Hello,

We build consoles for remote surgery and remote handling, and sell them to training centres and research labs. The surgeon's right hand needs a new input device: a seven-axis force-feedback hand controller on a pole. The hand moves and turns a handle, the index finger squeezes a lever, and the controller gives back what the far machine feels. We expect to sell 100 a year.

The hand needs a space 190 mm across at its widest and 130 mm deep on its centre line. The handle should roll through 200 degrees, pitch through 120 and yaw through 180, and the finger should travel 20 mm. We need 20 N in any direction at the middle of the wrist, and 8 N at the fingertip. Users notice any free play, and the hand must be able to push every axis freely. Steps in measured position should be finer than 0.01 mm at the hand.

If the power fails, the handle should sink gently, not drop. No moving part may crush a finger.

In the middle of its space the hand should be 750 to 850 mm above the floor, for a seated user. The feet must fit in a circle of 1.3 m. Standing free, it must not tip under a level pull of 40 N at the handle, and some customers will want to fix it to the floor for good. One person moves it between rooms, so keep it under 22 kg. Others will hang the upper part on their console's own 40 mm round tube, so it has to fit that too.

Our consoles supply 24 V DC at up to 240 W. Supply, stop button and USB all come on plugs with an M12 screw thread. The rooms are indoors, dry and clean, and the controller is in use for hours each day.

Please tell us how you would build it.

## Design

**What the hand asks for**

The hard case is 20 N held for minutes by a device that the hand can also push about. That rules out high friction, so the motors have to be strong for their reduction and the moving parts light. I take the 20 N at a point on the yaw axis, level with the roll axis. The stand has a load case of its own: a 40 N pull at about 800 mm height.

**Three motors that stay at home**

A serial arm is the obvious layout. With 300 mm of reach its shoulder holds 20 N × 0.3 m = 6 N m before the elbow's motor is counted. A delta keeps its three 0.48 kg motors on the base. Three arms of 80 mm drive a platform through six bars, and each pair of bars, 72 mm apart, forms a parallelogram that keeps the platform from turning.

The arms swing from -24 to 84 degrees from radial. Along the centre line that moves the platform's hinges from 180 to 328 mm ahead of the base's front plate, so 148 mm. Arms of 65 mm would give 117 mm, short of the 130 asked.

**Torque at the arms**

In the middle of the space, 20 N downward asks the top arm for 20 N × 2/3 × 0.122 m = 1.6 N m. The 19 N that hang on the platform ask about the same again. A spiral spring of 1.11 N m on the top pivot and reversed ones of 0.62 N m on the lower two lift about 14 N of that weight. About 2.1 N m is left for the top motor.

A direct drive would need a very large motor. Gears bring play, and a high reduction brings friction. A wire rope wound round a capstan and anchored at both ends on a sector has neither teeth nor slip. The sector's rope radius of 64.5 mm and a 7 mm drum give 17.05 to 1, so a motor of 0.19 N m gives 3.24 N m steadily and one peak of 0.34 gives 5.8. The peak rope pull is 5.8 / 0.0648 = 89 N. The ends share it unevenly near the ends of the stroke, but even if one took it all on top of the 75 N of preload, it would bear 164 N, against an estimated 570 N at which the 0.6 mm tungsten rope breaks.

**A wrist that doesn't twist its leads**

Roll, pitch and yaw follow each other on rope wheels of 50, 50 and 23 mm radius. They give 0.84, 0.84 and 0.39 N m steadily. Three axes through one point would be kindest to the pitch motor. But the grip reaches 45 mm behind the yaw axis, and the pitch motor's cover begins 39 mm behind the pitch axis, so they would collide. I put the yaw axis 30 mm ahead. Pitch then holds 20 N × 0.03 m = 0.6 N m plus nearly 0.2 for the handle's weight, and little of its steady rating is left.

Roll carries the overhung hand, so it gets a 17 mm shaft; pitch and yaw have 10 mm shafts. All three are hollow and hold a capsule slip ring, because a lead through a joint that turns 235 degrees would be twisted at every stroke. The finger lever has its own motor in the grip, at 11.4 to 1.

**Bearings without play**

Each joint's two flanged bearings sit in one straight bore. A spacer between their inner rings, picked in steps of 0.005 mm, is 0.01 mm shorter than the play needs, so the nut or screw leaves a light preload. The bearings are shielded, and in a clean, dry room I leave out seals and their friction.

**Standing on three feet**

A round steel plate 12 mm thick with the same tipping radius, 281 mm, would weigh 23 kg, over the limit alone. Three legs of 12 mm plate weigh about 9 kg. Their feet stand 562 mm out, and the front one points along the base axis, under the handle at 534 mm. With the hand at the top of its travel, about 190 N × 0.24 m / 0.91 m = 50 N tips it. Legs of 450 mm would tip at about 35 N. Plate of 16 mm would add 3 kg and use up the mass limit. Each leg has a hole for an M8 floor bolt.

The head clamps on the pole with a two-piece clamp 46 mm high, which fits any 40 mm tube.

**Making 100 sets**

No piece earns a mould at this number. The frame, the bearing housings and the rope wheels are milled aluminium: 7075 for the sectors, bars and most of the wrist, 6061 for the base, posts and handle frame. Pockets have corners that an end mill can reach. Pivot, wrist and cross shafts are turned from 420 stainless, hardened and ground. Covers are sintered PA12, painted; those of the motors on the base have screw tubes and snap pegs built in. The legs are cut from plate. Motors with encoders, bearings, ropes, balance springs, slip rings and connectors are bought.

**Power, leads and boards**

A ring-shaped board in the base drives all seven motors. At rated torque and speed they take about 8 A, and the controller caps their sum at 9.5 A of the 10 available. The stop loop opens both a switch and a relay. The relay then puts 4.7 ohm across the motors, which damps a falling arm.

One 3.6 mm trunk serves the wrist. It takes a loose turn round one pivot, follows a bar and ends in a plug at the platform, so it only bends.

**Order of assembly and service**

Handle, pitch stage and roll stage are built aside with their leads and plugs. Each post gets its bearings, motor, sector, rope, spring and covers on the bench and goes onto the base as one unit, placed by two dowels. The bars and the wrist follow, and the rear cover closes the base. Handle, pitch stage, wrist and trunk each come off alone. A stretched rope is tightened at its reel.

**Check against the brief**

- Space: met in depth, 148 mm; the width is estimated at 215 mm, to be tested.
- Turning: met, with 235, 140 and 200 degrees for 200, 120 and 180.
- Finger: travel met. The lever turns 41 degrees, which is 22 mm at the strap. The force isn't shown yet: the fingertip's thimble ends 42 mm from the lever's pivot, so the drive's 0.34 N m give 0.34 / 0.042 = 8.1 N at its closed end, and 8.7 N at its middle. A thimble that ended at 45 mm would hold the finger a little better, but leave only 7.6 N at its end. Friction in the rope drive or heat in the grip may take that last 0.1 N, so the force is to be measured; if it falls short, the lever needs a stronger motor.
- 20 N: not shown at the wrist. Near level, pitch needs about 0.8 of 0.84 N m before friction; near the ends of pitch, roll may need slightly more than its 0.84. Both are to be worked out with weighed parts, and an axis that lacks torque gets a stronger motor. The arms hold 20 N in the middle of the space, but in the far corners only for seconds, so as a steady force it is missed there. The buyer has to say whether seconds are enough; if not, the arms need stronger motors, which add mass, draw more current and need larger pods, as the present ones fill theirs.
- Free play and easy pushing: to be tested.
- Position steps: met in the middle of the space, with 0.002 to 0.004 mm at the platform, and under 0.001 more at the yaw axis from pitch, from 14-bit encoders ahead of the reduction; the far corners are to be tested.
- Power failure: about 5 N of weight stays unlifted and sinks against the damping; to be tested.
- Finger safety: missed by shape alone. At one end of pitch the rear grip comes within 1.5 mm of the pitch motor's cover, and at the other the handle's head comes about as near. The controller is to hold the closing force at both to 16 N, which can't crush a finger (10 N would leave the hand only 10 × 39 / 30 = 13 of its 20 N), and before release a circuit separate from it has to cut the motors if it doesn't. That firmware is still to be written and tested. For the circuit it has to be worked out how it learns the pitch angle by itself: the encoder sits ahead of the reduction and makes nearly six turns over the stroke, which only the controller counts. The model that follows doesn't have the circuit yet, so the need stays missed. The arms have a gap without any force limit too: fully back, a bar comes within about 4 mm of its pod's nose. It needs a guard, or a finger's room between them.
- Height: met, 800 mm for 750 to 850.
- Feet: met, a circle of 1.16 m, within 1.3.
- Tipping: about 50 N by estimate, to be tested. Floor fixing: met.
- Mass: met. Stand (11.7 kg) and head with its clamp (7.6 kg) add up to 19.3 kg, under 22.
- Tube, supply and connectors: met, with a 40 mm clamp, 9.5 A for the motors plus about 0.4 A at most for the rest, within the supply's 10 A, and three M12 sockets.
- Hours of use each day: not shown. The bending life of ropes and trunk and the motors' heat have to be worked out for a day's use, then tested.

One weakness lies outside these targets. A push on the palm's column acts 40 mm off the yaw axis, and yaw holds only 0.39 / 0.04 = 10 N there. That keeps the handle slim, but stays open: the buyer has to say whether 10 N is enough; if not, yaw needs a stronger motor. Cost isn't worked out.

design.py (build123d, millimetres) builds the pieces and their assembly, and ends with product, the parts list, where each made piece names the folder of its shop programs. Its other words: bodies: what moves as one, the first standing still; joins: how the copies of a body hold; joints: a tree, each at 0 in the pose drawn; loops: pins that close a linkage; couples: gears, screws, belts and cables; springs: their two ends; cables: drawn only; order: each copy with the way it comes from, and how far; show: about six seconds of the product at work; yearly: how many are made in a year; spec: the ratings, loads, sizes and flows of such a product; drives: what moves each axis; tools: tool points with their payload. Part 1 of 5:

FILE: design.py
"""Seven-axis force-feedback hand controller: a rope-driven delta with a roll, pitch and yaw wrist and a finger lever, on a pole."""

import math
from collections import namedtuple
from functools import cache

from build123d import *


X, Y, Z = Vector(1, 0, 0), Vector(0, 1, 0), Vector(0, 0, 1)
UP, DOWN = (Align.CENTER, Align.CENTER, Align.MIN), (Align.CENTER, Align.CENTER, Align.MAX)
CUT, KEEP = Mode.SUBTRACT, Mode.INTERSECT
CHAINS = range(3)


def polar(r, degrees):
    return r * math.cos(math.radians(degrees)), r * math.sin(math.radians(degrees))


def turned(point, degrees):
    """A point in a plane, turned about the origin."""
    c, s = polar(1, degrees)
    return point[0] * c - point[1] * s, point[0] * s + point[1] * c


def mirrored(angles):
    """An arc's ends, seen from the other side."""
    return -angles[1], -angles[0]


def thrice(points):
    return [turned(p, 120 * k) for k in CHAINS for p in points]


# ---------------------------------------------------------------- sizes
PITCH = {2: 0.4, 2.5: 0.45, 3: 0.5, 4: 0.7, 5: 0.8, 6: 1}  # ISO coarse threads
CLEAR = {2: 2.4, 2.5: 2.9, 3: 3.4, 4: 4.5, 5: 5.5, 6: 6.6}
CSK = 2.24  # ISO 10642 head, in diameters
DOWEL, DOWEL_PRESS, DOWEL_SLIP = 3, 2.98, 3.02  # ISO 2338
# Both bearings of a pair are pressed into an M7 seat up to their flanges. Their inner rings are clamped on a spacer that is picked, from lengths in steps of 0.005,
# shorter than the gap between them by the pair's end play and by its preload
RING_PRESS, END_PLAY, PRELOAD = 0.01, 0.05, 0.01
DRAW_IN = END_PLAY + PRELOAD

# Stand
FOOT_H, FOOT_AT, LEG_T, LEG_L, FLOOR_BOLT_AT, FLOOR_BOLT = 4, 562, 12, 580, 540, 9
LEG_SCREWS = [polar(35, a) for a in (-40, 0, 40)]
FLANGE_D, FLANGE_T, FLANGE_BOSS, FLANGE_H, FLANGE_SEAT = 90, 14, 52, 50, 10
POLE_D, POLE_WALL, POLE_L, POLE_CAP_T, POLE_PLUG = 40, 3, 650, 3, 10
FLANGE_Z, EDGE_BREAK = FOOT_H + LEG_T, 0.5

# Clamp and neck: x along the base axis, z up from the clamp's underside
BASE_YAW, CLAMP_Z, BASE_AHEAD, BASE_ABOVE = 39, 622, 73, 178
CLAMP_HALF, CLAMP_H, CLAMP_SPLIT, CLAMP_GAP, CLAMP_SCREW_X = 32, 46, -10, 1, 26
CLAMP_CORNER, NECK_SIDE, KNEE_Z, CLAMP_PLAY = -21, -52, 83, 0.3
CAP_BACK, CAP_SHOULDER, CAP_FLAT, CLAMP_R, NECK_R, NECK_BLEND, BLEND_END = 24, 3, 14, 4, 9, 2, 20
PANEL_W, PANEL_H, PANEL_R, PANEL_T = 53, 34, 5, 1.5
TONGUE_IN, TONGUE_Y, TONGUE_BACK = 21, (-17, 24), -2  # the neck's tongue lies under the front plate
TONGUE_SCREWS = [turned((x, y), 240) for x in (27, 38) for y in (-9, 16)]

# Base: z along its axis toward the hand, y up through the top arm
SIDE, END, BASE_BACK, BASE_FRONT, FRONT_T, FRONT_CHAMFER = 46, 60, -46, 5, 6, 5
BASE_WALL, END_WALL, WEB_BACK, BASE_CORNER = 4, 12, -10, 6.5
TUNNEL, TUNNEL_R, TUNNEL_MOUTH = 13, 4.5, 3
FRONT_SCREWS = thrice([(8.5, 35.5), (27, 31.5)])
WING_IN, WING_END, DOME_R, DOME_Z, COVER_WALL, TAB_END, DOME_BLEND = 10, 106, 450, -81.5, 2.5, 2, 1.5
WING_PEGS = [(28, 68), (28, 98)]
ASKEW = Rot(-35, 0, 15)  # the rear cover lies across the diagonal of the powder printer's room
LIGHT_AT, LIGHT_L, LIGHT_W, LIGHT_BACK, LIGHT_BOSS, LIGHT_SCREW = (26, 11), 78, 6.5, -74, 4, 31
REAR_SCREWS, REAR_SCREW_Z = [(k, y) for k in (0, 2) for y in (-13, 35)], -41  # on the far and lower sides
PORT_Z, SWITCH_Y, PORT_Y = -60, 2, {"Stop socket": 47, "USB socket": 24, "Power inlet": -20}  # on the far side
PORT_D, PORT_FLAT, PORT_THREAD = 12, 5.25, 13
BOARD_T, BOARD_LIFT, BOARD_SCREWS = 1.6, 3, thrice([(35, 41)])
LIGHT_BOARD, LIGHT_PAD = (68, 8), 1.6
# Sockets on the control board: pins, pitch, length, width, height, row of pins to the middle of the body's width (JST XH, PH, ZH, EH and VH)
# Sockets that take the same plug have the same pin-out; the lights, the stop loop, the brake resistor and the supply each have a pitch of their own.
SOCKET = {"Motor": (6, 2.5, 17.4, 5.75, 7, 0.5), "Wrist": (12, 2, 25.9, 4.5, 6, 0.55), "Host": (4, 2, 9.9, 4.5, 6, 0.55),
          "Small": (2, 2, 5.9, 4.5, 6, 0.55), "Loop": (2, 1.5, 4.5, 3.5, 4.5, 0.45), "Brake": (2, 2.5, 7.5, 3.8, 6, 0.3), "Supply": (2, 3.96, 7.9, 6.8, 9, 1.4)}
SOCKETS = {"Motor": [(k, 37, 14) for k in CHAINS], "Wrist": [(2, 30, -4)], "Host": [(1, 37.5, -2)],
           "Small": [(k, 21, -16) for k in CHAINS], "Loop": [(1, 37.5, -13)], "Brake": [(2, 37.5, 0.5)], "Supply": [(0, 35.5, -1)]}  # side, x, y
BRAKE_AT, BRAKE_BODY, BRAKE_HOLE = (-18, -30), (16.3, 10.4, 3.2), 3.2  # the TO-220 brake resistor gives its heat to the lower side's wall

# Delta
PIVOT_R, PIVOT_X, ARM, ARM_ANGLE, ARM_RANGE = 83, 97, 80, 30, (-54, 54)
BAR_L, CRANK, BAR_W, BAR_T, BAR_GAP, BAR_SPACING, KNEES, KNEE_R, EYE_D = 169, 12, 8, 10, 3, 72, (124, 146), 10, 15
BAR_CHAMFER, CHAMFER_ENDS = 0.8, (11.5, 15)
PLATFORM_R, LUG_W, ELBOW_LUG_R, PLATFORM_LUG_R = 43, 16, 12, 11
CROSS_D, CROSS_L, CROSS_FLAT, CROSS_FLAT_L, COLLAR_D, COLLAR_L = 6, 80, 1.5, 12, 9, 8
CROSS_THREAD, COLLAR_SLOT = (7, 0.5), (1.5, 1.2)  # one collar is turned on the shaft, the other is a nut with a slot for its key
# One screened twelve-core trunk goes to the wrist; a clip holds it on the far sector, and ties on one bar. A sleeved bundle goes on from it, with a branch to each motor
TRUNK, MOTOR_LEAD, LEAD, BRANCH, TIES, CLIP_AT, CLIP_W, CLIP_T = 3.6, 3.6, 2.2, 1.6, (62, 110), (32, 7.5), 6, 0.8
SECTOR_R, SECTOR_T, RIM, SMALL_RIM, RIM_T, DRUM_FLANGE = 65, 10, 0.5, 0.3, 1, 1.5
GROOVE_ENDS, GROOVE_CUTTER = (-202, -22), 20
SPOKES, SPOKE_IN, SPOKE_OUT, SPOKE_SKEW, SPOKE_W = [-5 - 46 * i for i in range(5)], 9, 53, 55, 1.7
HUB_ARC, RIM_HOLES, CORNER_HOLES = (11, 135, 190), [polar(59, -91), polar(59, -95)], [polar(59.5, 6), polar(59.5, 174)]
# Flanged ball bearings: bore, outside, width, flange, flange width, inner ring, its overhang
MAIN_BEARING, ROLL_BEARING = (10, 19, 5, 21, 1, 12.9, 0), (17, 26, 5, 28, 1.1, 19.8, 0)
LUG_BEARING, EYE_BEARING = (7, 19, 6, 22, 1.5, 10.4, 0), (4, 11, 4, 12.5, 1, 6, 0.5)
JOURNAL_PLAY, SPACER_PLAY, SPACER_STEP = 0.01, 0.3, 0.5

# Motors
# A rope lies in a helical groove on its capstan's drum, which is over 400 of its wires across; a crimped ball pins its middle there.
# The reel at one end is wound until the ferrule at the other has landed on its seat, and on to 75 N on an arm and 25 N in the wrist.
# Both ends are then solid and share the peak pull of 89 and 28 N: neither goes slack, and neither bears much over a quarter of the 570 and 205 N at which it breaks.
# The spring round the ferrule only keeps a rope that has stretched in its groove.
Spring = namedtuple("Spring", "wire outer active_coils free_length fitted_length")
Rope = namedtuple("Rope", "d drum crest pitch ball_hole spring")
Capstan = namedtuple("Capstan", "rope length hub hub_l neck ball bore deep screw screw_l flat")
Motor = namedtuple("Motor", "can length pilot out circle holes screw rated peak rpm capstan")  # N m; rpm under load
BASE_ROPE = Rope(d=0.6, drum=7, crest=7.5, pitch=0.65, ball_hole=(1.4, 1.5), spring=Spring(0.8, 4, 16, 23.3, 17))
WRIST_ROPE = Rope(d=0.36, drum=6.4, crest=6.7, pitch=0.4, ball_hole=(1, 1.1), spring=Spring(0.55, 3.2, 6.5, 8.2, 6))
BASE_CAPSTAN = Capstan(BASE_ROPE, length=18.8, hub=13, hub_l=9, neck=1.5, ball=14.6, bore=6, deep=7.5, screw=3, screw_l=4, flat=2.5)
WRIST_CAPSTAN = Capstan(WRIST_ROPE, length=15, hub=9, hub_l=3.8, neck=2.4, ball=10.6, bore=3, deep=15, screw=2, screw_l=3, flat=1.2)
BASE_MOTOR = Motor(can=40, length=71, pilot=15, out=8, circle=26, holes=6, screw=3, rated=0.19, peak=0.34, rpm=1350, capstan=BASE_CAPSTAN)
WRIST_MOTOR = Motor(can=26, length=57, pilot=10, out=15, circle=17, holes=2, screw=2, rated=0.057, peak=0.094, rpm=2500, capstan=WRIST_CAPSTAN)
GRASP_MOTOR = WRIST_MOTOR._replace(can=22, length=47, rated=0.03, peak=0.06, rpm=3700)
MOTORS = {"Base": BASE_MOTOR, "Wrist": WRIST_MOTOR, "Grasp": GRASP_MOTOR}
PILOT_H, CAPSTAN_GAP, NECK_DEEP, SMALL_SCREW = 1, 1.4, 0.5, WRIST_MOTOR.circle / 2
ENCODER_D, ENCODER_L, ENCODER_FLAT, ENCODER_PLUG, PLUG_OUT = 16, 4, 5, (10.5, 6, 2), 7
NOSE_R, SLIT, REEL_AT, REEL_POCKET, SPRING_SEAT, SEAT_W = 3, 3.6, 6, 7.8, 1.5, 8  # a round nose leads each end off the rim
FERRULE_D, FERRULE_HEAD = 2, 1  # its stem stands on the spring's seat
REEL_D, REEL_FLANGE, REEL_T, REEL_BORE, REEL_HOLES = 4, 7.4, 1.2, 2.6, [polar(2.7, 90 * i) for i in range(4)]
MOTOR_SCREWS = [polar(BASE_MOTOR.circle / 2, 90 + 60 * i) for i in range(4)]  # those of its six holes that the sector leaves free


class Wheel(namedtuple("Wheel", "rope floor sweep wraps reel sprung deepest slit", defaults=[SLIT])):
    """A rope's wheel, seen from the side of its pockets. reel and sprung: the angle of that end's nose, and how far the rope bends round it. deepest: how low the spring may lie."""

    @property
    def reach(self):
        """From its axis to the capstan's."""
        return self.floor + 2 * self.rope.d + self.rope.drum / 2

    @property
    def ratio(self):
        return (2 * self.floor + self.rope.d) / (self.rope.drum + self.rope.d)

    @property
    def stagger(self):
        """The wraps walk a pitch at each turn, so the reel's end lies so far above the capstan's ball, and the sprung end so far below."""
        return round((self.wraps + (self.sweep[1] - self.sweep[0]) * self.ratio / 360) * self.rope.pitch / 2, 2)

    @property
    def drop(self):
        """Of the spring below the ball; beyond the capstan's travel the rope rises to it, so that its pocket keeps a floor."""
        return min(self.stagger, self.deepest)


ARM_WHEEL = Wheel(BASE_ROPE, SECTOR_R - RIM, ARM_RANGE, wraps=6, reel=(-183, 90), sprung=(-36, 90), deepest=2)

# Pod: x along the base axis, y toward it, z along the pivot from the sector's middle
POD_R, POD_REAR, POD_FLOOR, POD_TOP, POD_KINK, POD_NOSE, POD_WALL = 23, -22, 7, 98, 38, 54, 1.8
POD_LEAN, NOSE_LEAN, OUTER_LEAN = 12, 6, 1.5  # degrees by which the rear, the nose and the outer wall lean in
WALL_END = -125  # degrees round the rear, where the window for the wing's tab begins
SEAM = [(17, 74), (63, 44), (95, 40)]
RIB_PANEL, RIB_PANEL_Y, RIB_PANEL_W, RIB_PANEL_T, RIB_PITCH, VENT_W = (-28, 109), 1.1, 31, 2.5, 6.2, 16
STIFFENER_X, STIFFENER_Y, STIFFENER_W, STIFFENER_DEEP = (7.5, 92), 10.9, 1.8, 6  # under the ribbed panel
OVAL_L, OVAL_FACE, OVAL_INLAY, OVAL_INLAY_T = 90, -15, (70, 30), 1.5
TUBE_D, TUBE_BORE, PEG_L, BARB, PEG_SLOT, PRISE_NOTCH = 10.4, 6.4, 11, 0.5, 2, (6, 1.4)  # the inlays clip into the screws' tubes
POST_R, POST_NOSE, POST_TOP, MOTOR_SEAT, POST_PAD = 19.5, 93, 38, 16, (-32, 0)
MOTOR_Y, SADDLE_HALF, REBATE_X, REBATE_Y, REBATE_Z = 0.9, 13, (2, 58), 16.5, 11
MOTOR_X = PIVOT_X - math.sqrt(ARM_WHEEL.reach ** 2 - MOTOR_Y ** 2)
ARM_ROPE = Plane.XY.offset(MOTOR_SEAT - CAPSTAN_GAP - BASE_CAPSTAN.ball)
POST_SCREWS, POST_GRIP = [(x, z) for x in (-28, -10) for z in (18.5, 31)], 13
POST_DOWELS, CABLE_HOLE, CABLE_HOLE_D = [(-19, 16), (-19, 34)], (-19, 25), 12
POD_SCREWS, OVAL_SCREWS = [(1, -10), (55, 0)], [(-19, 0), (1, 0)]
LOOP_BOSS, LOOP_ROOM, LOOP_WAY, LOOP_OPEN = 12, 20, (46, 14), 85  # the trunk lies in a loose turn round the pivot, which opens and closes as the arm swings
BASE_STOP_R, STOP_SLEEVE = 24, 6
PIVOT_FLANGE_D, PIVOT_FLANGE_T, ARBOR_D, PIVOT_END = 27, 2.5, 8, 54.7
FLANGE_SCREW_R, JOURNAL, SHAFT_COLLAR, SHAFT_THREAD, NUT_T = 9.8, MAIN_BEARING[0] - JOURNAL_PLAY, 12.6, (10, 0.75), 2.5
# Both ends of a balance spring are held against turning, so it gives a pure torque and its coils stay apart
SPRING_Z, SPRING_W, LOWER_SPRING_W, SPRING_T, SPRING_SLOT = 42.5, 10, 6, 0.9, 1
SPRING_FIRST, SPRING_STEP, HALF_TURNS, SPRING_BEND, SPRING_ROOM = 6.2, 0.75, 13, 1.8, 17.2
E_CLIP_Z, E_CLIP_GROOVE = 52.7, (6, 0.8)  # for DIN 6799 6
ANCHOR_R, ANCHOR_HALF, ANCHOR_SET, ANCHOR_CIRCLE, ANCHOR_STEP = (18.5, 29.5), 8, 21.5, 26.5, 20  # a step either way trims the lift by 9 %
ANCHOR_HOLES = [polar(ANCHOR_CIRCLE, 180 + ANCHOR_STEP * (i - 1.5)) for i in range(4)]

# Platform
PLATE_T, PLATE_EDGE, PLATE_HALF, LUG_SCREWS = 5, 30, 12, [(-4.5, 24), (4.5, 24)]
WRIST_FOOT_D, WRIST_FOOT_T, WRIST_FOOT_BLOCK, PLATE_HOLE = 36, 11, (28, 22), 8
FOOT_BORE, FOOT_SET, TRUNK_SOCKET, TRUNK_PLUG, PLUG_NOSE = 9, 13.5, (8.9, 17), (7.5, 16), (6, 5)  # the wrist's socket stands on the platform, round its hole
FOOT_SCREWS, FOOT_DOWELS = [polar(12.5, 45 + 90 * i) for i in range(4)], [(12.5, 0), (-12.5, 0)]
CLEAT_W, CLEAT_Y, CLEAT_H, CLEAT_HOLES = 6, (-19, -8), 12, [(0, -11), (0, -16)]

# Wrist: the origin is where roll (x) and pitch (y) cross
WRIST_AHEAD, WRIST_ASIDE = 114, 114  # from the platform's face
ROLL_RANGE, PITCH_RANGE, YAW_RANGE, GRASP_RANGE = (-117.5, 117.5), (-82, 58), (-32, 168), (0, 41)
WHEEL_R, HUB_R = 50, 20
# No lead twists: a capsule slip ring sits on a step in each shaft, and a fork on the housing holds its rotor by two flats.
HUB_GAP, SHAFT_PRESS, SHAFT_TIGHT, RING_PLAY, RING_NOSE, FORK_T, FORK_WALL, FORK_GAP, BOND = 2, 7.5, 0.03, 0.1, 3, 1.5, 1.2, 0.5, 0.1
SlipRing = namedtuple("SlipRing", "d length rotor flats step way")


class Hub(namedtuple("Hub", "bearing span pitch boss stop ring")):
    """A wrist joint: its bearings and the span of their seat, its nut's pitch, the radii of its boss and its stop pin, and its slip ring."""

    @property
    def rim(self):
        return HUB_GAP + self.span

    @property
    def nut(self):
        return self.rim + self.bearing[4] - DRAW_IN

    @property
    def end(self):
        return self.nut + DRAW_IN + NUT_T + 0.7


WRIST_HUB = Hub(MAIN_BEARING, span=14, pitch=SHAFT_THREAD[1], boss=12.5, stop=15, ring=SlipRing(d=6.5, length=13.6, rotor=4.4, flats=2.4, step=1.9, way=6))
ROLL_HUB = Hub(ROLL_BEARING, span=15, pitch=1, boss=15.5, stop=18, ring=SlipRing(d=12.4, length=19.5, rotor=8, flats=4.6, step=-5, way=11.5))
STAGE_PLUG, STAGE_NOSE, STAGE_X, STAGE_Y = (5, 2.5, 7), (4, 1.5, 2.5), -45, -32  # a plug under the side cover and one under the bracket part the wrist's stages
ROLL_WHEEL = Wheel(WRIST_ROPE, WHEEL_R - SMALL_RIM, ROLL_RANGE, wraps=10.5, reel=(-147, 90), sprung=(147, 90), deepest=3.4, slit=9)
PITCH_WHEEL = Wheel(WRIST_ROPE, WHEEL_R - SMALL_RIM, PITCH_RANGE, wraps=6.5, reel=(-262, 45), sprung=(-91, 90), deepest=2.5)
MOTOR_OFFSET = ROLL_WHEEL.reach
ROLL_ARM_X, ROLL_ARM_T, ROLL_ARM_HALF, ROLL_ARM_END, ROLL_MOTOR_X = -84, 6, 15, 112.5, -88
ROLL_BACK = ROLL_ARM_X - ROLL_ARM_T
ARM_SCREWS, ARM_DOWELS = [(y, z) for y in (90, 104) for z in (-7, 7)], [(97, -7.5), (97, 7.5)]
ROLL_CAP_X, ROLL_CHANNEL_X, SHELL, MOTOR_SHELL, COVER_BLEND = -109, -105, 1.5, 1.2, 3
TOWER_X, TOWER_Y, TOWER_HALF, TOWER_R, TOWER_TAPER = -151, (37.5, 71.5), 17, 9, 2.5
ROLL_COVER_SCREWS, GUARD_SCREWS, GUARD_X, GUARD_Y, GUARD_HALF = (26.5, 35.5), [(66, -9.5), (66, 9.5)], -63.5, 70, 13
DISC_X, DISC_FRONT, LID_T, LID_HOLE, DISC_FLAT = ROLL_ARM_X + HUB_GAP, -67, 2, 18, -46
DISC_POCKET, DISC_WELL = (22, 43), 21
ROLL_ROPE = Plane.YZ.offset(ROLL_MOTOR_X + CAPSTAN_GAP + WRIST_CAPSTAN.ball)
LID_SCREWS = [polar(46, 62 * i) for i in range(-2, 3)]
SIDE_HALF, SIDE_Y, SIDE_T, SIDE_WEB_X, PITCH_MOTOR_Y, MOTOR_PLATE_T = 13, -71, 6, -59.5, -52, 6
MOTOR_PLATE_X = SIDE_HALF - MOTOR_OFFSET
SIDE_SCREWS, SIDE_DOWEL, SIDE_WAY = [(-75.5, -7.5), (-75.5, 7.5)], -78.5, -72
SIDE_CHANNEL_Y, PITCH_CAP_Y, SIDE_COVER_SCREWS, MOTOR_COVER_SCREWS, MOTOR_COVER_END = -86, -98, (-40, -26), (-64, -58), 11
LINER_D, LINER_BORE, LINER_L = 7, 6, 15  # sleeves in the drilled way of the handle's lead; its plug passes them
HUB_CAP_D, HUB_CAP_T, HUB_CAP_PROUD = 26, 2.2, 1.4
PITCH_Y, PITCH_T, PITCH_EDGE, PITCH_GROOVE, PITCH_WAY, WAY_W, WAY_DEEP = -69, 10, 17, (84, 300), (22, 65), 5.6, 2.5
PITCH_ROPE = Plane((0, PITCH_MOTOR_Y - CAPSTAN_GAP - WRIST_CAPSTAN.ball, 0), x_dir=X, z_dir=Y)
BRACKET_TOP, BRACKET_T, BRACKET_X, BRACKET_SCREWS = 47, 5, (7, 23), [(10.2, 35), (19.8, 35)]
BRACKET_LEG, BRACKET_FOOT, BRACKET_ROUND, TENON_W, MORTISE_W, TENON_L, TENON_Z, TENON_SCREW = 11, 28, 10, 7.5, 13.2, 8, (39.5, 44), (15, -64)
YAW_X, YAW_ANGLE, DRUM_R, DRUM_Z, DRUM_WAY, DRUM_SCREWS = 30, -38, 23, 29.5, 236, [polar(18.5, a) for a in (56, 210, 262)]
YAW_WHEEL = Wheel(WRIST_ROPE, DRUM_R - SMALL_RIM, YAW_RANGE, wraps=4.5, reel=(-108, 70), sprung=(152, 90), deepest=1.3)

# Handle: the origin is on the yaw axis, x toward the column that the palm holds
GRIP_X, GRIP_HALF, GRIP_R, GRIP_BOTTOM, COLUMN_BOTTOM, CREASE, GRIP_STEP = (-45, 52), 16.5, 12, -68, -70, (18, 27.5), 0.8
FRAME_Z, FRAME_TOP, TOP_PLATE_T, SEAM_GAP, CHEEK_T, NOTCH_X, STOP_BOSS, NUT_POCKET = 1, 27.5, 3, 0.2, 2.2, 26, 1.5, 22
HEAD_TOP, HEAD_X, HEAD_HALF, HEAD_CAP, HEAD_CAP_X = 55, (8, 48.5), 15.5, (30, 23, 8), 29
CHEEK_SCREWS = [(x, z) for x in (-5.3, 5.3) for z in (8, 20)]
YAW_MOTOR_X, YAW_MOTOR_Z = YAW_WHEEL.reach, 23.5
YAW_ROPE = Plane.XY.offset(YAW_MOTOR_Z + CAPSTAN_GAP + WRIST_CAPSTAN.ball)
GRIP_VENTS, GRIP_VENT, GRIP_ROOM = [*range(-28, -4, 4), *range(18, 38, 4)], (1.5, 16), 40.5
# The finger lever and its drive lie on the far side
LEVER_AT, LEVER_Z, LEVER_W, BLADE_R, BLADE_IN, BLADE_END = (12, 24.5), -9.5, 4, 38.5, 26.5, 264.5
LEVER_STOP = (33.5, 211)  # radius and angle of the stop pin
GRASP_WHEEL = Wheel(WRIST_ROPE, BLADE_R, GRASP_RANGE, wraps=2.5, reel=(207, 45), sprung=(260, 190), deepest=1)
GRASP_MOTOR_X = LEVER_AT[0] - math.sqrt(GRASP_WHEEL.reach ** 2 - LEVER_AT[1] ** 2)
GRASP_Z, GRASP_T, GRASP_WAY, GRASP_REAR, GROMMET = -15, 4, (1.5, 3), -39.6, (13, 11, 5)  # the encoders' plugs pass the grommet
GRASP_ROPE = Plane.XY.offset(GRASP_Z + CAPSTAN_GAP + WRIST_CAPSTAN.ball - LEVER_Z)
GRASP_SCREW, FRONT_GRIP_SCREW, REAR_GRIP_SCREWS, COLUMN_SCREWS, GRIP_LUG_T = (12.5, 10.3), (12.5, -10.3), [(-36, -8.5), (-36, 8.5)], [(44, -6), (44, 6)], 6
LEVER_Y, PADDLE_X, PADDLE_T, PADDLE_HALF, PADDLE_SCREWS = 17.5, (-31.2, -2), 2, 10.5, [(-10.5, -5.5), (-5, -5.5)]
STRAP_X, STRAP_W, STRAP_T, STRAP_OUT, FINGER_R, THIMBLE_WALL = -18.8, 10, 0.8, 40, 8, 1.2
LEVER_MIDDLE = LEVER_Z + BAR_T / 2

POD_ON_SIDE = Location(Plane((0, PIVOT_R, 0), x_dir=Z, z_dir=X))
ELBOW_R, ELBOW_Z = PIVOT_R + polar(ARM, ARM_ANGLE)[0], PIVOT_X + polar(ARM, ARM_ANGLE)[1]
PLATFORM_Z = ELBOW_Z + math.sqrt(BAR_L ** 2 + CRANK ** 2 - (ELBOW_R - PLATFORM_R) ** 2)
BAR_ANGLE = math.degrees(math.atan2(ELBOW_R - PLATFORM_R, PLATFORM_Z - ELBOW_Z) - math.atan2(CRANK, BAR_L))


# ---------------------------------------------------------------- holes and sketches
MACHINING = {}  # for each piece: its shape before drilling, and its holes


def hole(p, kind, points, way, d, depth, **more):
    """Holes from the points along way. kind: drill, flat (flat-bottomed), ream, bore, tap or sink (a cone of 90 degrees, d at its mouth)."""
    if not hasattr(p, "holes"):
        p.blank, p.holes = p.part, []
    p.holes.append(dict(kind=kind, points=[Vector(at) for at in points], way=way, d=d, depth=depth, **more))
    with Locations(*[Plane(Vector(at), z_dir=way) for at in points]):
        if kind == "sink":
            Cone(d / 2, d / 2 - depth, depth, align=UP, mode=CUT)
        else:
            Cylinder(d / 2, depth, align=UP, mode=CUT)


def tapped(p, points, way, d, depth, through=False):
    hole(p, "drill", points, way, d - PITCH[d], depth if through else depth + 2 * PITCH[d], through=through)
    hole(p, "tap", points, way, d, depth, through=through)


def reamed(p, points, way, d, depth, through=False):
    hole(p, "drill", points, way, round(d - 0.2, 1), depth if through else depth + 0.6, through=through)
    hole(p, "ream", points, way, d, depth, through=through)


def drilled(p, points, way, d, depth):
    hole(p, "drill", points, way, d, depth, through=True)


def countersunk(p, points, way, screw, depth, through=True):
    hole(p, "drill", points, way, CLEAR[screw], depth, through=through)
    hole(p, "sink", points, way, CSK * screw, (CSK * screw - CLEAR[screw]) / 2)


def seat(p, at, way, d, depth):
    """A through seat with a lead-in at each end."""
    hole(p, "ream" if d < 25 else "bore", [at], way, d, depth, through=True)
    hole(p, "sink", [at], way, d + 0.6, 0.3)
    hole(p, "sink", [Vector(at) + way * depth], -way, d + 0.6, 0.3)


def pair_seat(p, at, way, bearing, depth):
    """One bore for two bearings, so that they lie in line."""
    seat(p, at, way, bearing[1] - RING_PRESS, depth)


def done(p):
    MACHINING[p.part] = getattr(p, "blank", p.part), getattr(p, "holes", [])
    return p.part


def at_z(points, z):
    return [(x, y, z) for x, y in points]


def at_y(points, y):
    return [(x, y, z) for x, z in points]


def at_x(points, x):
    return [(x, y, z) for y, z in points]


def level(z):
    return Plane.XY.offset(z)


def across(y):
    """The x-z plane at y; it extrudes toward -y."""
    return Plane.XZ.offset(-y)


def round_off(sketch, radius, *points):
    """Rounds the sketch's corners nearest to the points."""
    fillet([sketch.vertices().sort_by_distance((*at, 0))[0] for at in points], radius)


def outline(points, mode=Mode.ADD):
    area = sum(a[0] * b[1] - b[0] * a[1] for a, b in zip(points, [*points[1:], points[0]]))
    Polygon(*(points if area > 0 else points[::-1]), align=None, mode=mode)


def strip(x0, x1, y0, y1, r=0, mode=Mode.ADD):
    with Locations(((x0 + x1) / 2, (y0 + y1) / 2)):
        RectangleRounded(x1 - x0, y1 - y0, r, mode=mode) if r else Rectangle(x1 - x0, y1 - y0, mode=mode)


def block(x0, x1, y0, y1, z0, z1, mode=Mode.ADD):
    with Locations(((x0 + x1) / 2, (y0 + y1) / 2, (z0 + z1) / 2)):
        Box(x1 - x0, y1 - y0, z1 - z0, mode=mode)


def circles(points, d, mode=Mode.ADD):
    with Locations(*points):
        Circle(d / 2, mode=mode)


def rods(points, way, d, length, mode=Mode.ADD):
    with Locations(*[Plane(Vector(at), z_dir=way) for at in points]):
        Cylinder(d / 2, length, align=UP, mode=mode)


def fan(r0, r1, a0, a1, corner=0):
    """Part of a ring."""
    with BuildSketch() as s:
        with BuildLine():
            for r in (r0, r1):
                CenterArc((0, 0), r, a0, a1 - a0)
            for a in (a0, a1):
                Line(polar(r0, a), polar(r1, a))
        make_face()
        if corner:
            fillet(s.vertices(), corner)
    return s.sketch if s.sketch.faces()[0].normal_at().Z > 0 else Sketch([-s.sketch.faces()[0]])


def arc_slot(r, width, a0, a1):
    with BuildSketch() as s:
        add(fan(r - width / 2, r + width / 2, a0, a1))
        circles([polar(r, a0), polar(r, a1)], width)
    return s.sketch


def nose(wheel, sense):
    """The middle of the nose at the reel's end (-1) or the sprung end (1). The rope leaves it on the x axis, along sense * y."""
    angle, bend = wheel.sprung if sense > 0 else wheel.reel
    return Location(polar(wheel.floor - NOSE_R + 0.01, angle), angle + sense * bend)


def lead_out(wheel, sense, width, start, end, corner=0):
    """A band that comes round the nose from the rim and runs on straight."""
    bend = (wheel.sprung if sense > 0 else wheel.reel)[1]
    with BuildSketch() as s:
        add(fan(NOSE_R, NOSE_R + min(width, SLIT - 0.1), *sorted((0, -sense * bend))))
        strip(NOSE_R, NOSE_R + width, *sorted((sense * start, sense * end)), corner)
    return nose(wheel, sense) * s.sketch


def reel_place(wheel):
    """The reel's foot."""
    return nose(wheel, -1) * Pos(NOSE_R - REEL_D / 2, -REEL_AT, wheel.stagger + wheel.rope.d / 2 - REEL_T)


def spring_place(wheel):
    """The spring's seat, with z along the rope."""
    return nose(wheel, 1) * Pos(NOSE_R + wheel.rope.d / 2, SPRING_SEAT, -wheel.drop) * Rot(-90, 0, 0)


def rope_pockets(plane, wheel):
    """A slit round each nose, the reel's pocket, and the spring's, whose seat is the side of a cross slot."""
    reel, spring, beside = reel_place(wheel).position, wheel.rope.spring, NOSE_R + wheel.rope.d / 2
    with BuildPart() as p:
        with BuildSketch(level(reel.Z)):
            add(lead_out(wheel, -1, wheel.slit, -2 * NOSE_R, REEL_AT + 1, 1.75))
            circles([(reel.X, reel.Y)], REEL_POCKET)
        with BuildSketch(level(-wheel.drop - wheel.rope.d / 2)):
            add(lead_out(wheel, 1, wheel.slit, -2 * NOSE_R, SPRING_SEAT + SLIT, 1.75))
        with BuildSketch(Plane(nose(wheel, 1) * Pos(beside, SPRING_SEAT, -wheel.drop - spring.outer / 2))):
            half = spring.outer / 2 + 0.3
            strip(-SEAT_W / 2, SEAT_W / 2, 0, SLIT, 1.75)
            strip(-half, half, 1, spring.fitted_length + FERRULE_HEAD + 3.5, 1.75)
        extrude(amount=15)
    return plane.location * p.part


def reel_thread(p, plane, wheel):
    tapped(p, [(plane.location * reel_place(wheel)).position], -plane.z_dir, 2.5, 4.4)


def eased(plane, sketch, ease, size):
    """What a fillet or chamfer takes off round the sketch's outline, below the plane."""
    with BuildPart() as p:
        whole = extrude(plane * sketch, 2 * size, dir=-plane.z_dir)
        ease(p.faces().sort_by(Axis(plane.origin, plane.z_dir))[-1].edges(), size)
    return whole - p.part


def turned_from(profile):
    """A solid of revolution about z through the (radius, z) corners."""
    with BuildPart() as p:
        with BuildSketch(Plane.XZ):
            outline(profile)
        revolve(axis=Axis.Z)
    return p.part


def hexagon(side, end, corner=0):
    """The base's section: a triangle with a corner cut off square for each post."""
    with BuildSketch() as s:
        outline(thrice([(side, end), (end * math.sqrt(3) - 2 * side, end)]))
        if corner:
            fillet(s.vertices(), corner)
    return s.sketch


def triangle(side):
    """The tunnel's section, or one parallel to it."""
    with BuildSketch() as s:
        outline(thrice([(side, side * math.sqrt(3))]))
        fillet(s.vertices(), TUNNEL_R + side - TUNNEL)
    return s.sketch


# ---------------------------------------------------------------- stand, clamp and neck
LEG_OUTLINE = [(8, -13, 2), (28, -47.6, 6), (70, -36, 40), (LEG_L, -18, 15), (LEG_L, 18, 15), (70, 36, 40), (28, 47.6, 6), (8, 13, 2)]
FLANGE_PROFILE = [(POLE_D / 2 - POLE_WALL, 0), (FLANGE_D / 2 - EDGE_BREAK, 0), (FLANGE_D / 2, EDGE_BREAK), (FLANGE_D / 2, FLANGE_T - 1), (FLANGE_D / 2 - 1, FLANGE_T),
                  (FLANGE_BOSS / 2, FLANGE_T), (FLANGE_BOSS / 2, FLANGE_H - EDGE_BREAK), (FLANGE_BOSS / 2 - EDGE_BREAK, FLANGE_H),
                  (POLE_D / 2 + 0.6, FLANGE_H), (POLE_D / 2 + 0.1, FLANGE_H - 0.5), (POLE_D / 2 + 0.1, FLANGE_SEAT), (POLE_D / 2 - POLE_WALL, FLANGE_SEAT)]
PLUG_R = POLE_D / 2 - POLE_WALL - 0.15
POLE_CAP_PROFILE = [(0, -POLE_PLUG), (PLUG_R - 0.6, -POLE_PLUG), (PLUG_R, 0.6 - POLE_PLUG), (PLUG_R, 0), (POLE_D / 2, 0), (POLE_D / 2, POLE_CAP_T - 1.5), (POLE_D / 2 - 1.5, POLE_CAP_T), (0, POLE_CAP_T)]
PANEL_FACE = Plane((0, (CLAMP_CORNER + NECK_SIDE) / 2, CLAMP_H / 2), x_dir=(2 * CLAMP_HALF, NECK_SIDE - CLAMP_CORNER, 0), z_dir=(NECK_SIDE - CLAMP_CORNER, -2 * CLAMP_HALF, 0))


def leg_outline():
    with BuildSketch() as s:
        outline([(x, y) for x, y, _ in LEG_OUTLINE])
        for x, y, r in LEG_OUTLINE:
            round_off(s, r, (x, y))
    return s.sketch


@cache
def make_leg():
    with BuildPart() as p:
        extrude(leg_outline(), LEG_T)
        chamfer(p.faces().filter_by(Axis.Z).edges(), EDGE_BREAK)
        countersunk(p, at_z(LEG_SCREWS, 0), Z, 6, LEG_T)
        drilled(p, [(FLOOR_BOLT_AT, 0, 0)], Z, FLOOR_BOLT, LEG_T)  # for an M8 floor bolt
    return done(p)


@cache
def make_pole_flange():
    with BuildPart() as p:
        add(turned_from(FLANGE_PROFILE))
        tapped(p, at_z(thrice(LEG_SCREWS), 0), Z, 6, FLANGE_T, through=True)
    return done(p)


@cache
def make_pole():
    with BuildPart() as p:
        Cylinder(POLE_D / 2, POLE_L, align=UP)
        Cylinder(POLE_D / 2 - POLE_WALL, POLE_L, align=UP, mode=CUT)
    return done(p)


@cache
def make_pole_cap():
    with BuildPart() as p:
        add(turned_from(POLE_CAP_PROFILE))
    return done(p)


def on_neck(x, y):
    """A point of the base's lower side, in the neck's y and z."""
    aside, up = turned((x, y), 240)
    return aside, BASE_ABOVE + up


NECK_BACK, NECK_FRONT = BASE_AHEAD + TONGUE_BACK, BASE_AHEAD + BASE_FRONT + FRONT_T


def neck_side():
    with BuildSketch() as s:
        knees = [(CLAMP_HALF, 0), (NECK_FRONT, KNEE_Z - 2), (NECK_BACK, KNEE_Z + 2), (CLAMP_HALF, CLAMP_H)]
        outline([(-CLAMP_HALF, 0), *knees[:2], (NECK_FRONT, BASE_ABOVE), (NECK_BACK, BASE_ABOVE), *knees[2:], (-CLAMP_HALF, CLAMP_H)])
        round_off(s, NECK_R, *knees)
    return s.sketch


def clamp_top():
    """The line of the blend round the clamp's top, which runs off the slanted face before the arm rises."""
    end = BLEND_END, NECK_SIDE + (CLAMP_CORNER - NECK_SIDE) * (CLAMP_HALF - BLEND_END) / (2 * CLAMP_HALF)
    with BuildSketch() as s:
        outline([(-CLAMP_HALF, 0), (-CLAMP_HALF, CLAMP_CORNER), end, (BLEND_END, NECK_SIDE - 10), (100, NECK_SIDE - 10), (100, 0)])
        round_off(s, CLAMP_R, (-CLAMP_HALF, CLAMP_CORNER), end)
    return s.sketch


@cache
def make_neck():
    """The clamp's front half and the arm up to the base."""
    back, step, root = NECK_BACK, BASE_AHEAD + BASE_FRONT, SIDE + 0.3
    with BuildPart() as p:
        extrude(across(NECK_SIDE) * neck_side(), 10 - NECK_SIDE, dir=Y)
        fillet(p.faces().sort_by(Axis.Y)[0].edges(), NECK_BLEND)
        with BuildSketch(Plane.YZ) as s:  # from the front
            tip = [on_neck(TONGUE_IN, y) for y in TONGUE_Y]
            outline([(NECK_SIDE, 0), (CLAMP_SPLIT, 0), (CLAMP_SPLIT, KNEE_Z + 8), on_neck(root, TONGUE_Y[1]), *tip[::-1], on_neck(root, TONGUE_Y[0]), (NECK_SIDE, KNEE_Z + 8)])
            round_off(s, 5, *tip)
        extrude(amount=100, both=True, mode=KEEP)
        with BuildSketch(Plane.YZ.offset(step)):
            outline([on_neck(x, y) for x, y in ((root, -30), (root, 40), (0, 40), (0, -30))])
        extrude(amount=FRONT_T, mode=CUT)
        with BuildSketch() as s:  # the slanted face, and the pole's seat
            outline([(-40, 0), (-CLAMP_HALF, 0), (-CLAMP_HALF, CLAMP_CORNER), (CLAMP_HALF, NECK_SIDE), (-40, NECK_SIDE)])
            round_off(s, CLAMP_R, (-CLAMP_HALF, CLAMP_CORNER))
            Circle(POLE_D / 2)
        extrude(amount=CLAMP_H, mode=CUT)
        add(eased(level(CLAMP_H), clamp_top(), fillet, NECK_BLEND), mode=CUT)
        with BuildSketch(PANEL_FACE):
            RectangleRounded(PANEL_W + 0.4, PANEL_H + 0.4, PANEL_R + 0.2)
        extrude(amount=-PANEL_T, mode=CUT)
        tapped(p, [(x, CLAMP_SPLIT, CLAMP_H / 2) for x in (-CLAMP_SCREW_X, CLAMP_SCREW_X)], -Y, 5, 8.4)
        countersunk(p, [(step, x, BASE_ABOVE + y) for x, y in TONGUE_SCREWS], -X, 4, step - back)
    return done(p)


def cap_outline(split):
    with BuildSketch() as s:
        corners = [(CLAMP_HALF, CAP_SHOULDER), (CAP_FLAT, CAP_BACK), (-CAP_FLAT, CAP_BACK), (-CLAMP_HALF, CAP_SHOULDER)]
        outline([(-CLAMP_HALF, split), (CLAMP_HALF, split), *corners])
        round_off(s, CLAMP_R, *corners)
    return s.sketch


@cache
def make_clamp_cap():
    split, screws = CLAMP_SPLIT + CLAMP_GAP, [(x, CLAMP_H / 2) for x in (-CLAMP_SCREW_X, CLAMP_SCREW_X)]
    with BuildPart() as p:
        extrude(cap_outline(split), CLAMP_H)
        fillet(p.faces().sort_by(Axis.Z)[-1].edges().sort_by(Axis.Y)[1:], NECK_BLEND)
        rods([(0, -CLAMP_PLAY / 2, 0)], Z, POLE_D + CLAMP_PLAY, CLAMP_H, CUT)  # it slides over the pole, and its screws draw it round
        hole(p, "flat", at_y(screws, CAP_BACK), -Y, 9, CAP_BACK - CAP_SHOULDER)
        drilled(p, at_y(screws, CAP_SHOULDER), -Y, CLEAR[5], CAP_SHOULDER - split)
    return done(p)


@cache
def make_clamp_panel():
    with BuildPart() as p:
        with BuildSketch():
            RectangleRounded(PANEL_W, PANEL_H, PANEL_R)
        extrude(amount=PANEL_T)
    return done(p)


# ---------------------------------------------------------------- base
def on_side(k, x, y, z):
    return (*turned((x, y), 120 * k), z)


def side_way(k, way):
    return way.rotate(Axis.Z, 120 * k)


@cache
def make_base_body():
    with BuildPart() as p:
        extrude(level(BASE_BACK) * hexagon(SIDE, END), BASE_FRONT - BASE_BACK)
        extrude(level(BASE_BACK) * hexagon(SIDE - BASE_WALL, END - END_WALL, BASE_CORNER), WEB_BACK - BASE_BACK, mode=CUT)
        extrude(level(WEB_BACK) * triangle(TUNNEL), BASE_FRONT - WEB_BACK, mode=CUT)
        with BuildSketch(level(TONGUE_BACK).rotated((0, 0, 240))):
            strip(TONGUE_IN - 0.2, SIDE + 10, TONGUE_Y[0] - 0.2, TONGUE_Y[1] + 0.2, 4.5)
        extrude(amount=BASE_FRONT - TONGUE_BACK, mode=CUT)
        tapped(p, at_z(FRONT_SCREWS, BASE_FRONT), -Z, 4, 9.5)
        tapped(p, at_z(TONGUE_SCREWS, TONGUE_BACK), -Z, 4, TONGUE_BACK - WEB_BACK, through=True)
        hole(p, "flat", at_z(BOARD_SCREWS, BASE_FRONT), -Z, 5, 7)
        tapped(p, at_z(BOARD_SCREWS, BASE_FRONT - 7), -Z, 3, BASE_FRONT - 7 - WEB_BACK, through=True)
        for k in CHAINS:
            way, face = side_way(k, -Y), lambda points: [on_side(k, z, END, x) for x, z in points]
            tapped(p, face(POST_SCREWS), way, 4, 8.2)
            reamed(p, face(POST_DOWELS), way, DOWEL_SLIP, 5)
            drilled(p, face([CABLE_HOLE]), way, CABLE_HOLE_D, END_WALL + 3)
        for k, y in REAR_SCREWS:
            countersunk(p, [on_side(k, SIDE, y, REAR_SCREW_Z)], side_way(k, -X), 3, BASE_WALL)
        countersunk(p, [on_side(2, SIDE, *BRAKE_AT)], side_way(2, -X), 3, BASE_WALL)
    return done(p)


@cache
def make_front_plate():
    with BuildPart() as p:
        extrude(hexagon(SIDE, END), FRONT_T)
        chamfer(p.faces().sort_by(Axis.Z)[-1].edges(), FRONT_CHAMFER)
        extrude(triangle(TUNNEL), FRONT_T, mode=CUT)
        chamfer(p.faces().sort_by(Axis.Z)[-1].inner_wires()[0].edges(), TUNNEL_MOUTH)
        countersunk(p, at_z(FRONT_SCREWS, FRONT_T), -Z, 4, FRONT_T)
    return done(p)


def dome(inset=0):
    with BuildPart() as p:
        with Locations((0, 0, DOME_Z + DOME_R)):
            Sphere(DOME_R - inset, rotation=(90, 0, 0))
    return p.part


def wing_end(x):
    """The wing's end is flush with the pod's outer wall."""
    return WING_END - (x - POD_FLOOR) * math.tan(math.radians(OUTER_LEAN))


def pinwheel(inset, short):
    with BuildSketch() as s:
        side, inner = SIDE - inset, WING_IN + inset
        outline(thrice([(side, wing_end(side) - short), (inner, wing_end(inner) - short), (inner, (2 * side + inner) / math.sqrt(3))]))
    return s.sketch


@cache
def make_wing():
    """Wraps the rear of a pod, with a tab that lies in the pod's outer wall. Two pegs place it on the rear cover."""
    with BuildPart() as p:
        block(WING_IN, SIDE, END + 0.2, WING_END, BASE_BACK, POD_REAR)
        add(pod_body(-0.2).moved(POD_ON_SIDE), mode=CUT)
        block(0, 50, END, PIVOT_R, POST_PAD[0] - 4, 0, CUT)
        with BuildPart():
            with BuildSketch(across(WING_END - 5)) as s:
                strip(WING_IN, SIDE, BASE_BACK, TAB_END)
                round_off(s, 15, (SIDE, TAB_END))
            extrude(amount=-5)
            extrude(level(BASE_BACK) * pinwheel(0, POD_WALL), 60, mode=CUT)
        extrude(level(BASE_BACK) * pinwheel(0, 0), 60, mode=KEEP)
        rods(at_z(WING_PEGS, BASE_BACK), -Z, 4, 2.5)
    return done(p)


@cache
def make_rear_cover():
    lip, deep = SIDE - BASE_WALL - 0.2, BASE_BACK - DOME_Z + 1
    with BuildPart() as room:
        extrude(level(DOME_Z - 1) * pinwheel(COVER_WALL, 12), deep - 2)
        add(dome(COVER_WALL), mode=KEEP)
        extrude(level(BASE_BACK - 3) * hexagon(lip - 2, END - END_WALL - 2.2, BASE_CORNER - 2.2), 10)
    with BuildPart() as shell:
        extrude(level(DOME_Z - 1) * pinwheel(0, 0), deep)
        add(dome(), mode=KEEP)
        fillet([shell.edges().sort_by_distance(on_side(k, (WING_IN + SIDE) / 2, WING_END, DOME_Z + 13))[0] for k in CHAINS], 14)
        fillet([e for e in shell.edges() if e.geom_type != GeomType.LINE and e.length > 50], DOME_BLEND)
        extrude(level(BASE_BACK) * hexagon(lip, END - END_WALL - 0.2, BASE_CORNER - 0.2), 4)
        add(room.part, mode=CUT)
        for wall, mode in ((2, Mode.ADD), (0, CUT)):  # the tunnel, with its flared mouth
            with BuildPart(mode=Mode.PRIVATE) as tube:
                loft([level(DOME_Z - 1) * triangle(TUNNEL + wall + 4.5), level(DOME_Z + 6) * triangle(TUNNEL + wall)], ruled=True)
                extrude(level(DOME_Z + 6) * triangle(TUNNEL + wall), WEB_BACK - 0.2 - DOME_Z - 6)
                if wall:
                    add(dome(1), mode=KEEP)
            add(tube.part, mode=mode)
        for k in CHAINS:
            with BuildSketch(level(DOME_Z - 1).rotated((0, 0, 120 * k))):
                with Locations(LIGHT_AT):
                    SlotOverall(LIGHT_L + 0.4, LIGHT_W + 0.4, rotation=90)
            extrude(amount=10, mode=CUT)
        for k, y in REAR_SCREWS:
            with Locations(Location(on_side(k, lip - 3.4, y, REAR_SCREW_Z - 1.25), 120 * k)):
                Box(7.2, 9, 11.5)
            rods([on_side(k, lip + 0.2, y, REAR_SCREW_Z)], side_way(k, -X), 4, 5.5, CUT)
        rods(at_z(thrice(WING_PEGS), BASE_BACK), -Z, 4.4, 3, CUT)
        with BuildSketch(Plane.YZ.offset(SIDE)):  # a flat keeps each socket from turning
            circles([(y, PORT_Z) for y in PORT_Y.values()], PORT_D + 0.4)
            strip(-END, END, PORT_Z + PORT_FLAT + 0.1, 0, mode=CUT)
        extrude(amount=-COVER_WALL - 1, mode=CUT)
        block(SIDE - 4, SIDE, SWITCH_Y - 9.6, SWITCH_Y + 9.6, PORT_Z - 6.45, PORT_Z + 6.45, CUT)
    with BuildPart() as p:
        add(shell.part.moved(ASKEW))
    return done(p)


@cache
def make_light_strip():
    bosses = [(LIGHT_AT[0], LIGHT_AT[1] + y, LIGHT_BACK + LIGHT_BOSS) for y in (-LIGHT_SCREW, LIGHT_SCREW)]
    with BuildPart() as p:
        for more, inset in ((0, -0.3), (2.6, COVER_WALL)):  # the lens, and the flange behind the cover
            with BuildPart():
                with BuildSketch(level(LIGHT_BACK)):
                    with Locations(LIGHT_AT):
                        SlotOverall(LIGHT_L + more, LIGHT_W + more, rotation=90)
                extrude(amount=-10)
                add(dome(inset), mode=KEEP)
        rods(bosses, -Z, 5, LIGHT_BOSS)
        rods(bosses, -Z, 1.7, 6, CUT)
    return done(p)


@cache
def make_light_board():
    with BuildPart() as p:
        with BuildSketch():
            RectangleRounded(*LIGHT_BOARD, 2)
            circles([(-LIGHT_SCREW, 0), (LIGHT_SCREW, 0)], 2.4, CUT)
        extrude(amount=BOARD_T)
    return done(p)

@cache
def make_control_board():
    """A ring round the tunnel. Its parts face the rear cover, so its y is the base's -y."""
    with BuildPart() as p:
        with BuildSketch():
            add(hexagon(SIDE - BASE_WALL - 1, END - END_WALL - 1, BASE_CORNER - 1).rotate(Axis.X, 180))
            add(triangle(TUNNEL + 3), mode=CUT)
            circles([(x, -y) for x, y in BOARD_SCREWS], 3.2, CUT)
            (_, x, y), (_, pitch, *_, aside) = SOCKETS["Supply"][0], SOCKET["Supply"]
            circles([(x + aside, side * pitch / 2 - y) for side in (-1, 1)], 1.7, CUT)  # for the supply socket's pins
        extrude(amount=BOARD_T, dir=Z)
    return done(p)


# ---------------------------------------------------------------- pods
@cache
def pod_body(inset=0):
    """The pod's skin without its top: round at both ends, upright toward the base, and leaning in at the rear above the base's wing."""
    with BuildPart() as p:
        for z in (POD_FLOOR, SIDE + 2, POD_TOP + 2):
            aside, nose, rear = (high * math.tan(math.radians(a)) for high, a in (((z - POD_FLOOR) / 2, OUTER_LEAN), (z - POD_FLOOR, NOSE_LEAN), (max(z - SIDE - 2, 0), POD_LEAN)))
            ends = POD_REAR + rear - aside, PIVOT_X - nose + aside
            with BuildSketch(level(z)):
                SlotCenterPoint((sum(ends) / 2, aside), (ends[1], aside), 2 * (POD_R - aside - inset))
        loft(ruled=True)
    return p.part


def under(points, lift=0):
    """All that lies under a line across the pod."""
    with BuildPart() as p:
        with BuildSketch(Plane.XZ):
            outline([(-60, 0), (-60, points[0][1] + lift), *[(x, z + lift) for x, z in points], (140, points[-1][1] + lift), (140, 0)])
        extrude(amount=30, both=True)
    return p.part


POD_ROOF = [(POD_KINK, POD_TOP), (PIVOT_X + POD_R + 10, POD_NOSE - 5.5)]


def snap_pegs(points, way):
    """Pairs of barbed legs from the points along way; their barbs slope both ways, so that they let go when prised."""
    r = TUBE_BORE / 2
    with BuildPart() as peg:
        add(turned_from([(r - 1.6, -0.5), (r - 0.2, -0.5), (r - 0.2, PEG_L - BARB - 0.2), (r + BARB, PEG_L), (r + BARB, PEG_L + 0.3), (r - 0.6, PEG_L + 2.5), (r - 1.6, PEG_L + 2.5)]))
        block(-1.5, 1.5, -TUBE_BORE, TUBE_BORE, -1, 2 * PEG_L, KEEP)
        block(-2, 2, -PEG_SLOT / 2, PEG_SLOT / 2, -1, 2 * PEG_L, CUT)
    return [Location(Plane(Vector(at), x_dir=X, z_dir=way)) * peg.part for at in points]


def snap_grooves(points, way):
    r = TUBE_BORE / 2
    groove = turned_from([(0, PEG_L - BARB - 0.1), (r, PEG_L - BARB - 0.1), (r + BARB + 0.2, PEG_L + 0.1), (r + BARB + 0.2, PEG_L + 1.6), (r, PEG_L + 2.3), (0, PEG_L + 2.3)])
    return [Location(Plane(Vector(at), x_dir=X, z_dir=way)) * groove for at in points]


ROOF_SLOPE = (POD_ROOF[0][1] - POD_ROOF[1][1]) / (POD_ROOF[1][0] - POD_ROOF[0][0])
PANEL_PEGS = [(x, y, POD_TOP - RIB_PANEL_T - ROOF_SLOPE * max(x - 1 - POD_KINK, 0)) for x, y in POD_SCREWS]
OVAL_PEGS = at_z(OVAL_SCREWS, OVAL_FACE + OVAL_INLAY_T)


def rib_panel_outline(more=0):
    with BuildSketch() as s:
        with Locations((sum(RIB_PANEL) / 2, RIB_PANEL_Y)):
            SlotOverall(RIB_PANEL[1] - RIB_PANEL[0] + 2 * more, RIB_PANEL_W + 2 * more)
    return s.sketch


def stiffeners(more=0):
    with BuildPart() as p:
        with Locations(*[(sum(STIFFENER_X) / 2, RIB_PANEL_Y + side * STIFFENER_Y, SIDE) for side in (-1, 1)]):
            Box(STIFFENER_X[1] - STIFFENER_X[0], STIFFENER_W + 2 * more, POD_TOP, align=UP)
        add(under(POD_ROOF, -1), mode=KEEP)
        add(under(POD_ROOF, -STIFFENER_DEEP - more), mode=CUT)
    return p.part


@cache
def make_pod():
    with BuildPart() as p:
        add(pod_body())
        add(under(SEAM), mode=KEEP)
        add(pod_body(1) & under(SEAM, 2.5))  # the lip that the cap sits on
        add(pod_body(POD_WALL), mode=CUT)
        for x, y in POD_SCREWS:  # bridges that lie on the post
            block(x - 4, x + 4, 2.5 - POD_R, POD_R - 1, POST_TOP, POST_TOP + 1.8)
        rods(at_z(POD_SCREWS, POST_TOP), Z, CLEAR[3], 2, CUT)
        block(POST_PAD[0] - 3.5, POST_PAD[1] + 8, 14, POD_R, POD_FLOOR, POST_TOP, CUT)
        with BuildSketch(across(POD_WALL + 2 - POD_R)) as s:  # the window for the rear cover's tab
            strip(BASE_BACK, TAB_END + 0.2, WING_IN - 0.2, SIDE + 0.2)
            round_off(s, 15.2, (TAB_END, SIDE))
        extrude(amount=6, mode=CUT)
        with BuildSketch(level(WING_IN - 0.2)):  # under the wing the round wall ends square to itself
            with Locations((POD_REAR, 0)):
                add(fan(POST_R, POD_R + 1, WALL_END, -90))
        extrude(amount=SIDE - WING_IN + 0.4, mode=CUT)
        rods(at_y(POST_SCREWS, 0), -Y, 7.6, POD_R, CUT)
    return done(p)


@cache
def make_pod_cap():
    with BuildPart() as p:
        add(pod_body())
        add(under(POD_ROOF), mode=KEEP)
        roof = [f for f in p.faces() if f.normal_at().Z > 0.5]
        fillet([e for f in roof for e in f.edges() if abs(e.center().X - POD_KINK) > 0.1], 3)
        add(under(SEAM, 0.2), mode=CUT)
        add(pod_body(0.85) & under(SEAM, 2.7), mode=CUT)
        add(pod_body(POD_WALL) & under(POD_ROOF, -4.2), mode=CUT)
        extrude(level(SIDE) * rib_panel_outline(-3.5), POD_TOP, mode=CUT)
        with BuildPart():  # a bridge that holds the front screw tube, and both tubes
            x = POD_SCREWS[1][0]
            block(x - 5.5, x + 5.5, -13, 16, SIDE, POD_TOP)
            add(under(POD_ROOF, -STIFFENER_DEEP - 2.4), mode=CUT)
            add(stiffeners(0.2), mode=CUT)
            rods(at_z(POD_SCREWS, POST_TOP + 1.8), Z, TUBE_D, POD_TOP)
            add(under(POD_ROOF, -1), mode=KEEP)
        with BuildPart(mode=CUT):
            extrude(level(SIDE) * rib_panel_outline(0.2), POD_TOP)
            add(under(POD_ROOF, -RIB_PANEL_T), mode=CUT)
        rods([(MOTOR_X, MOTOR_Y, MOTOR_SEAT)], Z, BASE_MOTOR.can + 0.5, BASE_MOTOR.length + 0.6, CUT)
        rods([(PIVOT_X, 0, SPRING_Z)], Z, 2 * SPRING_ROOM, SPRING_W + 0.3, CUT)  # for the balance spring as it unwinds
        rods(at_z(POD_SCREWS, POST_TOP + 5), Z, TUBE_BORE, POD_TOP, CUT)
        add(snap_grooves(PANEL_PEGS, -Z), mode=CUT)
        rods(at_z(POD_SCREWS, POST_TOP), Z, CLEAR[3], 6, CUT)
    return done(p)


@cache
def make_ribbed_panel():
    gaps = [POD_KINK - RIB_PITCH * (i + 0.4) for i in range(10)][::-1] + [POD_KINK + RIB_PITCH * (i + 0.6) / math.hypot(1, ROOF_SLOPE) for i in range(12)]
    with BuildPart() as p:
        extrude(level(SIDE) * rib_panel_outline(), POD_TOP)
        add(under(POD_ROOF), mode=KEEP)
        add(under(POD_ROOF, -RIB_PANEL_T), mode=CUT)
        with BuildPart(mode=CUT):  # the grooves between the ribs
            with Locations(*[(x, 0, SIDE) for x in gaps]):
                Box(1.5, 2 * POD_R, POD_TOP, align=UP)
            add(under(POD_ROOF, -0.8), mode=CUT)
        with Locations(*[(x, RIB_PANEL_Y, SIDE) for x in gaps[1:-1]]):  # they are open in the middle, to cool the motor
            Box(1.5, VENT_W, POD_TOP, align=UP, mode=CUT)
        add(stiffeners())
        add(snap_pegs(PANEL_PEGS, -Z))
    return done(p)


@cache
def make_oval_cover():
    with BuildPart() as p:
        with BuildSketch(level(OVAL_FACE)):
            SlotOverall(OVAL_L, 2 * POD_R)
        extrude(amount=POD_FLOOR - OVAL_FACE)
        fillet(p.faces().sort_by(Axis.Z)[0].edges(), 4)
        with BuildSketch(level(OVAL_FACE + 2 * OVAL_INLAY_T)):
            SlotOverall(OVAL_L - 2 * POD_WALL, 2 * POD_R - 2 * POD_WALL)
        extrude(amount=30, mode=CUT)
        rods(at_z(OVAL_SCREWS, OVAL_FACE + 2), Z, TUBE_D, POD_FLOOR - OVAL_FACE - 2)
        rods([(PIVOT_X, 0, -SECTOR_T / 2 - 1.2)], Z, 2 * SECTOR_R + 3, 20, CUT)
        with BuildSketch(level(OVAL_FACE)):
            SlotOverall(OVAL_INLAY[0] + 0.4, OVAL_INLAY[1] + 0.4)
            strip(-PRISE_NOTCH[0] / 2, PRISE_NOTCH[0] / 2, 0, OVAL_INLAY[1] / 2 + PRISE_NOTCH[1], 1)  # to prise the face out
        extrude(amount=OVAL_INLAY_T, mode=CUT)
        rods(at_z(OVAL_SCREWS, POD_FLOOR - 3), -Z, TUBE_BORE, 30, CUT)
        add(snap_grooves(OVAL_PEGS, Z), mode=CUT)
        rods(at_z(OVAL_SCREWS, POD_FLOOR), -Z, CLEAR[3], 3, CUT)
    return done(p)


@cache
def make_oval_face():
    with BuildPart() as p:
        with BuildSketch(level(OVAL_FACE)):
            SlotOverall(*OVAL_INLAY)
        extrude(amount=OVAL_INLAY_T)
        add(snap_pegs(OVAL_PEGS, Z))
    return done(p)
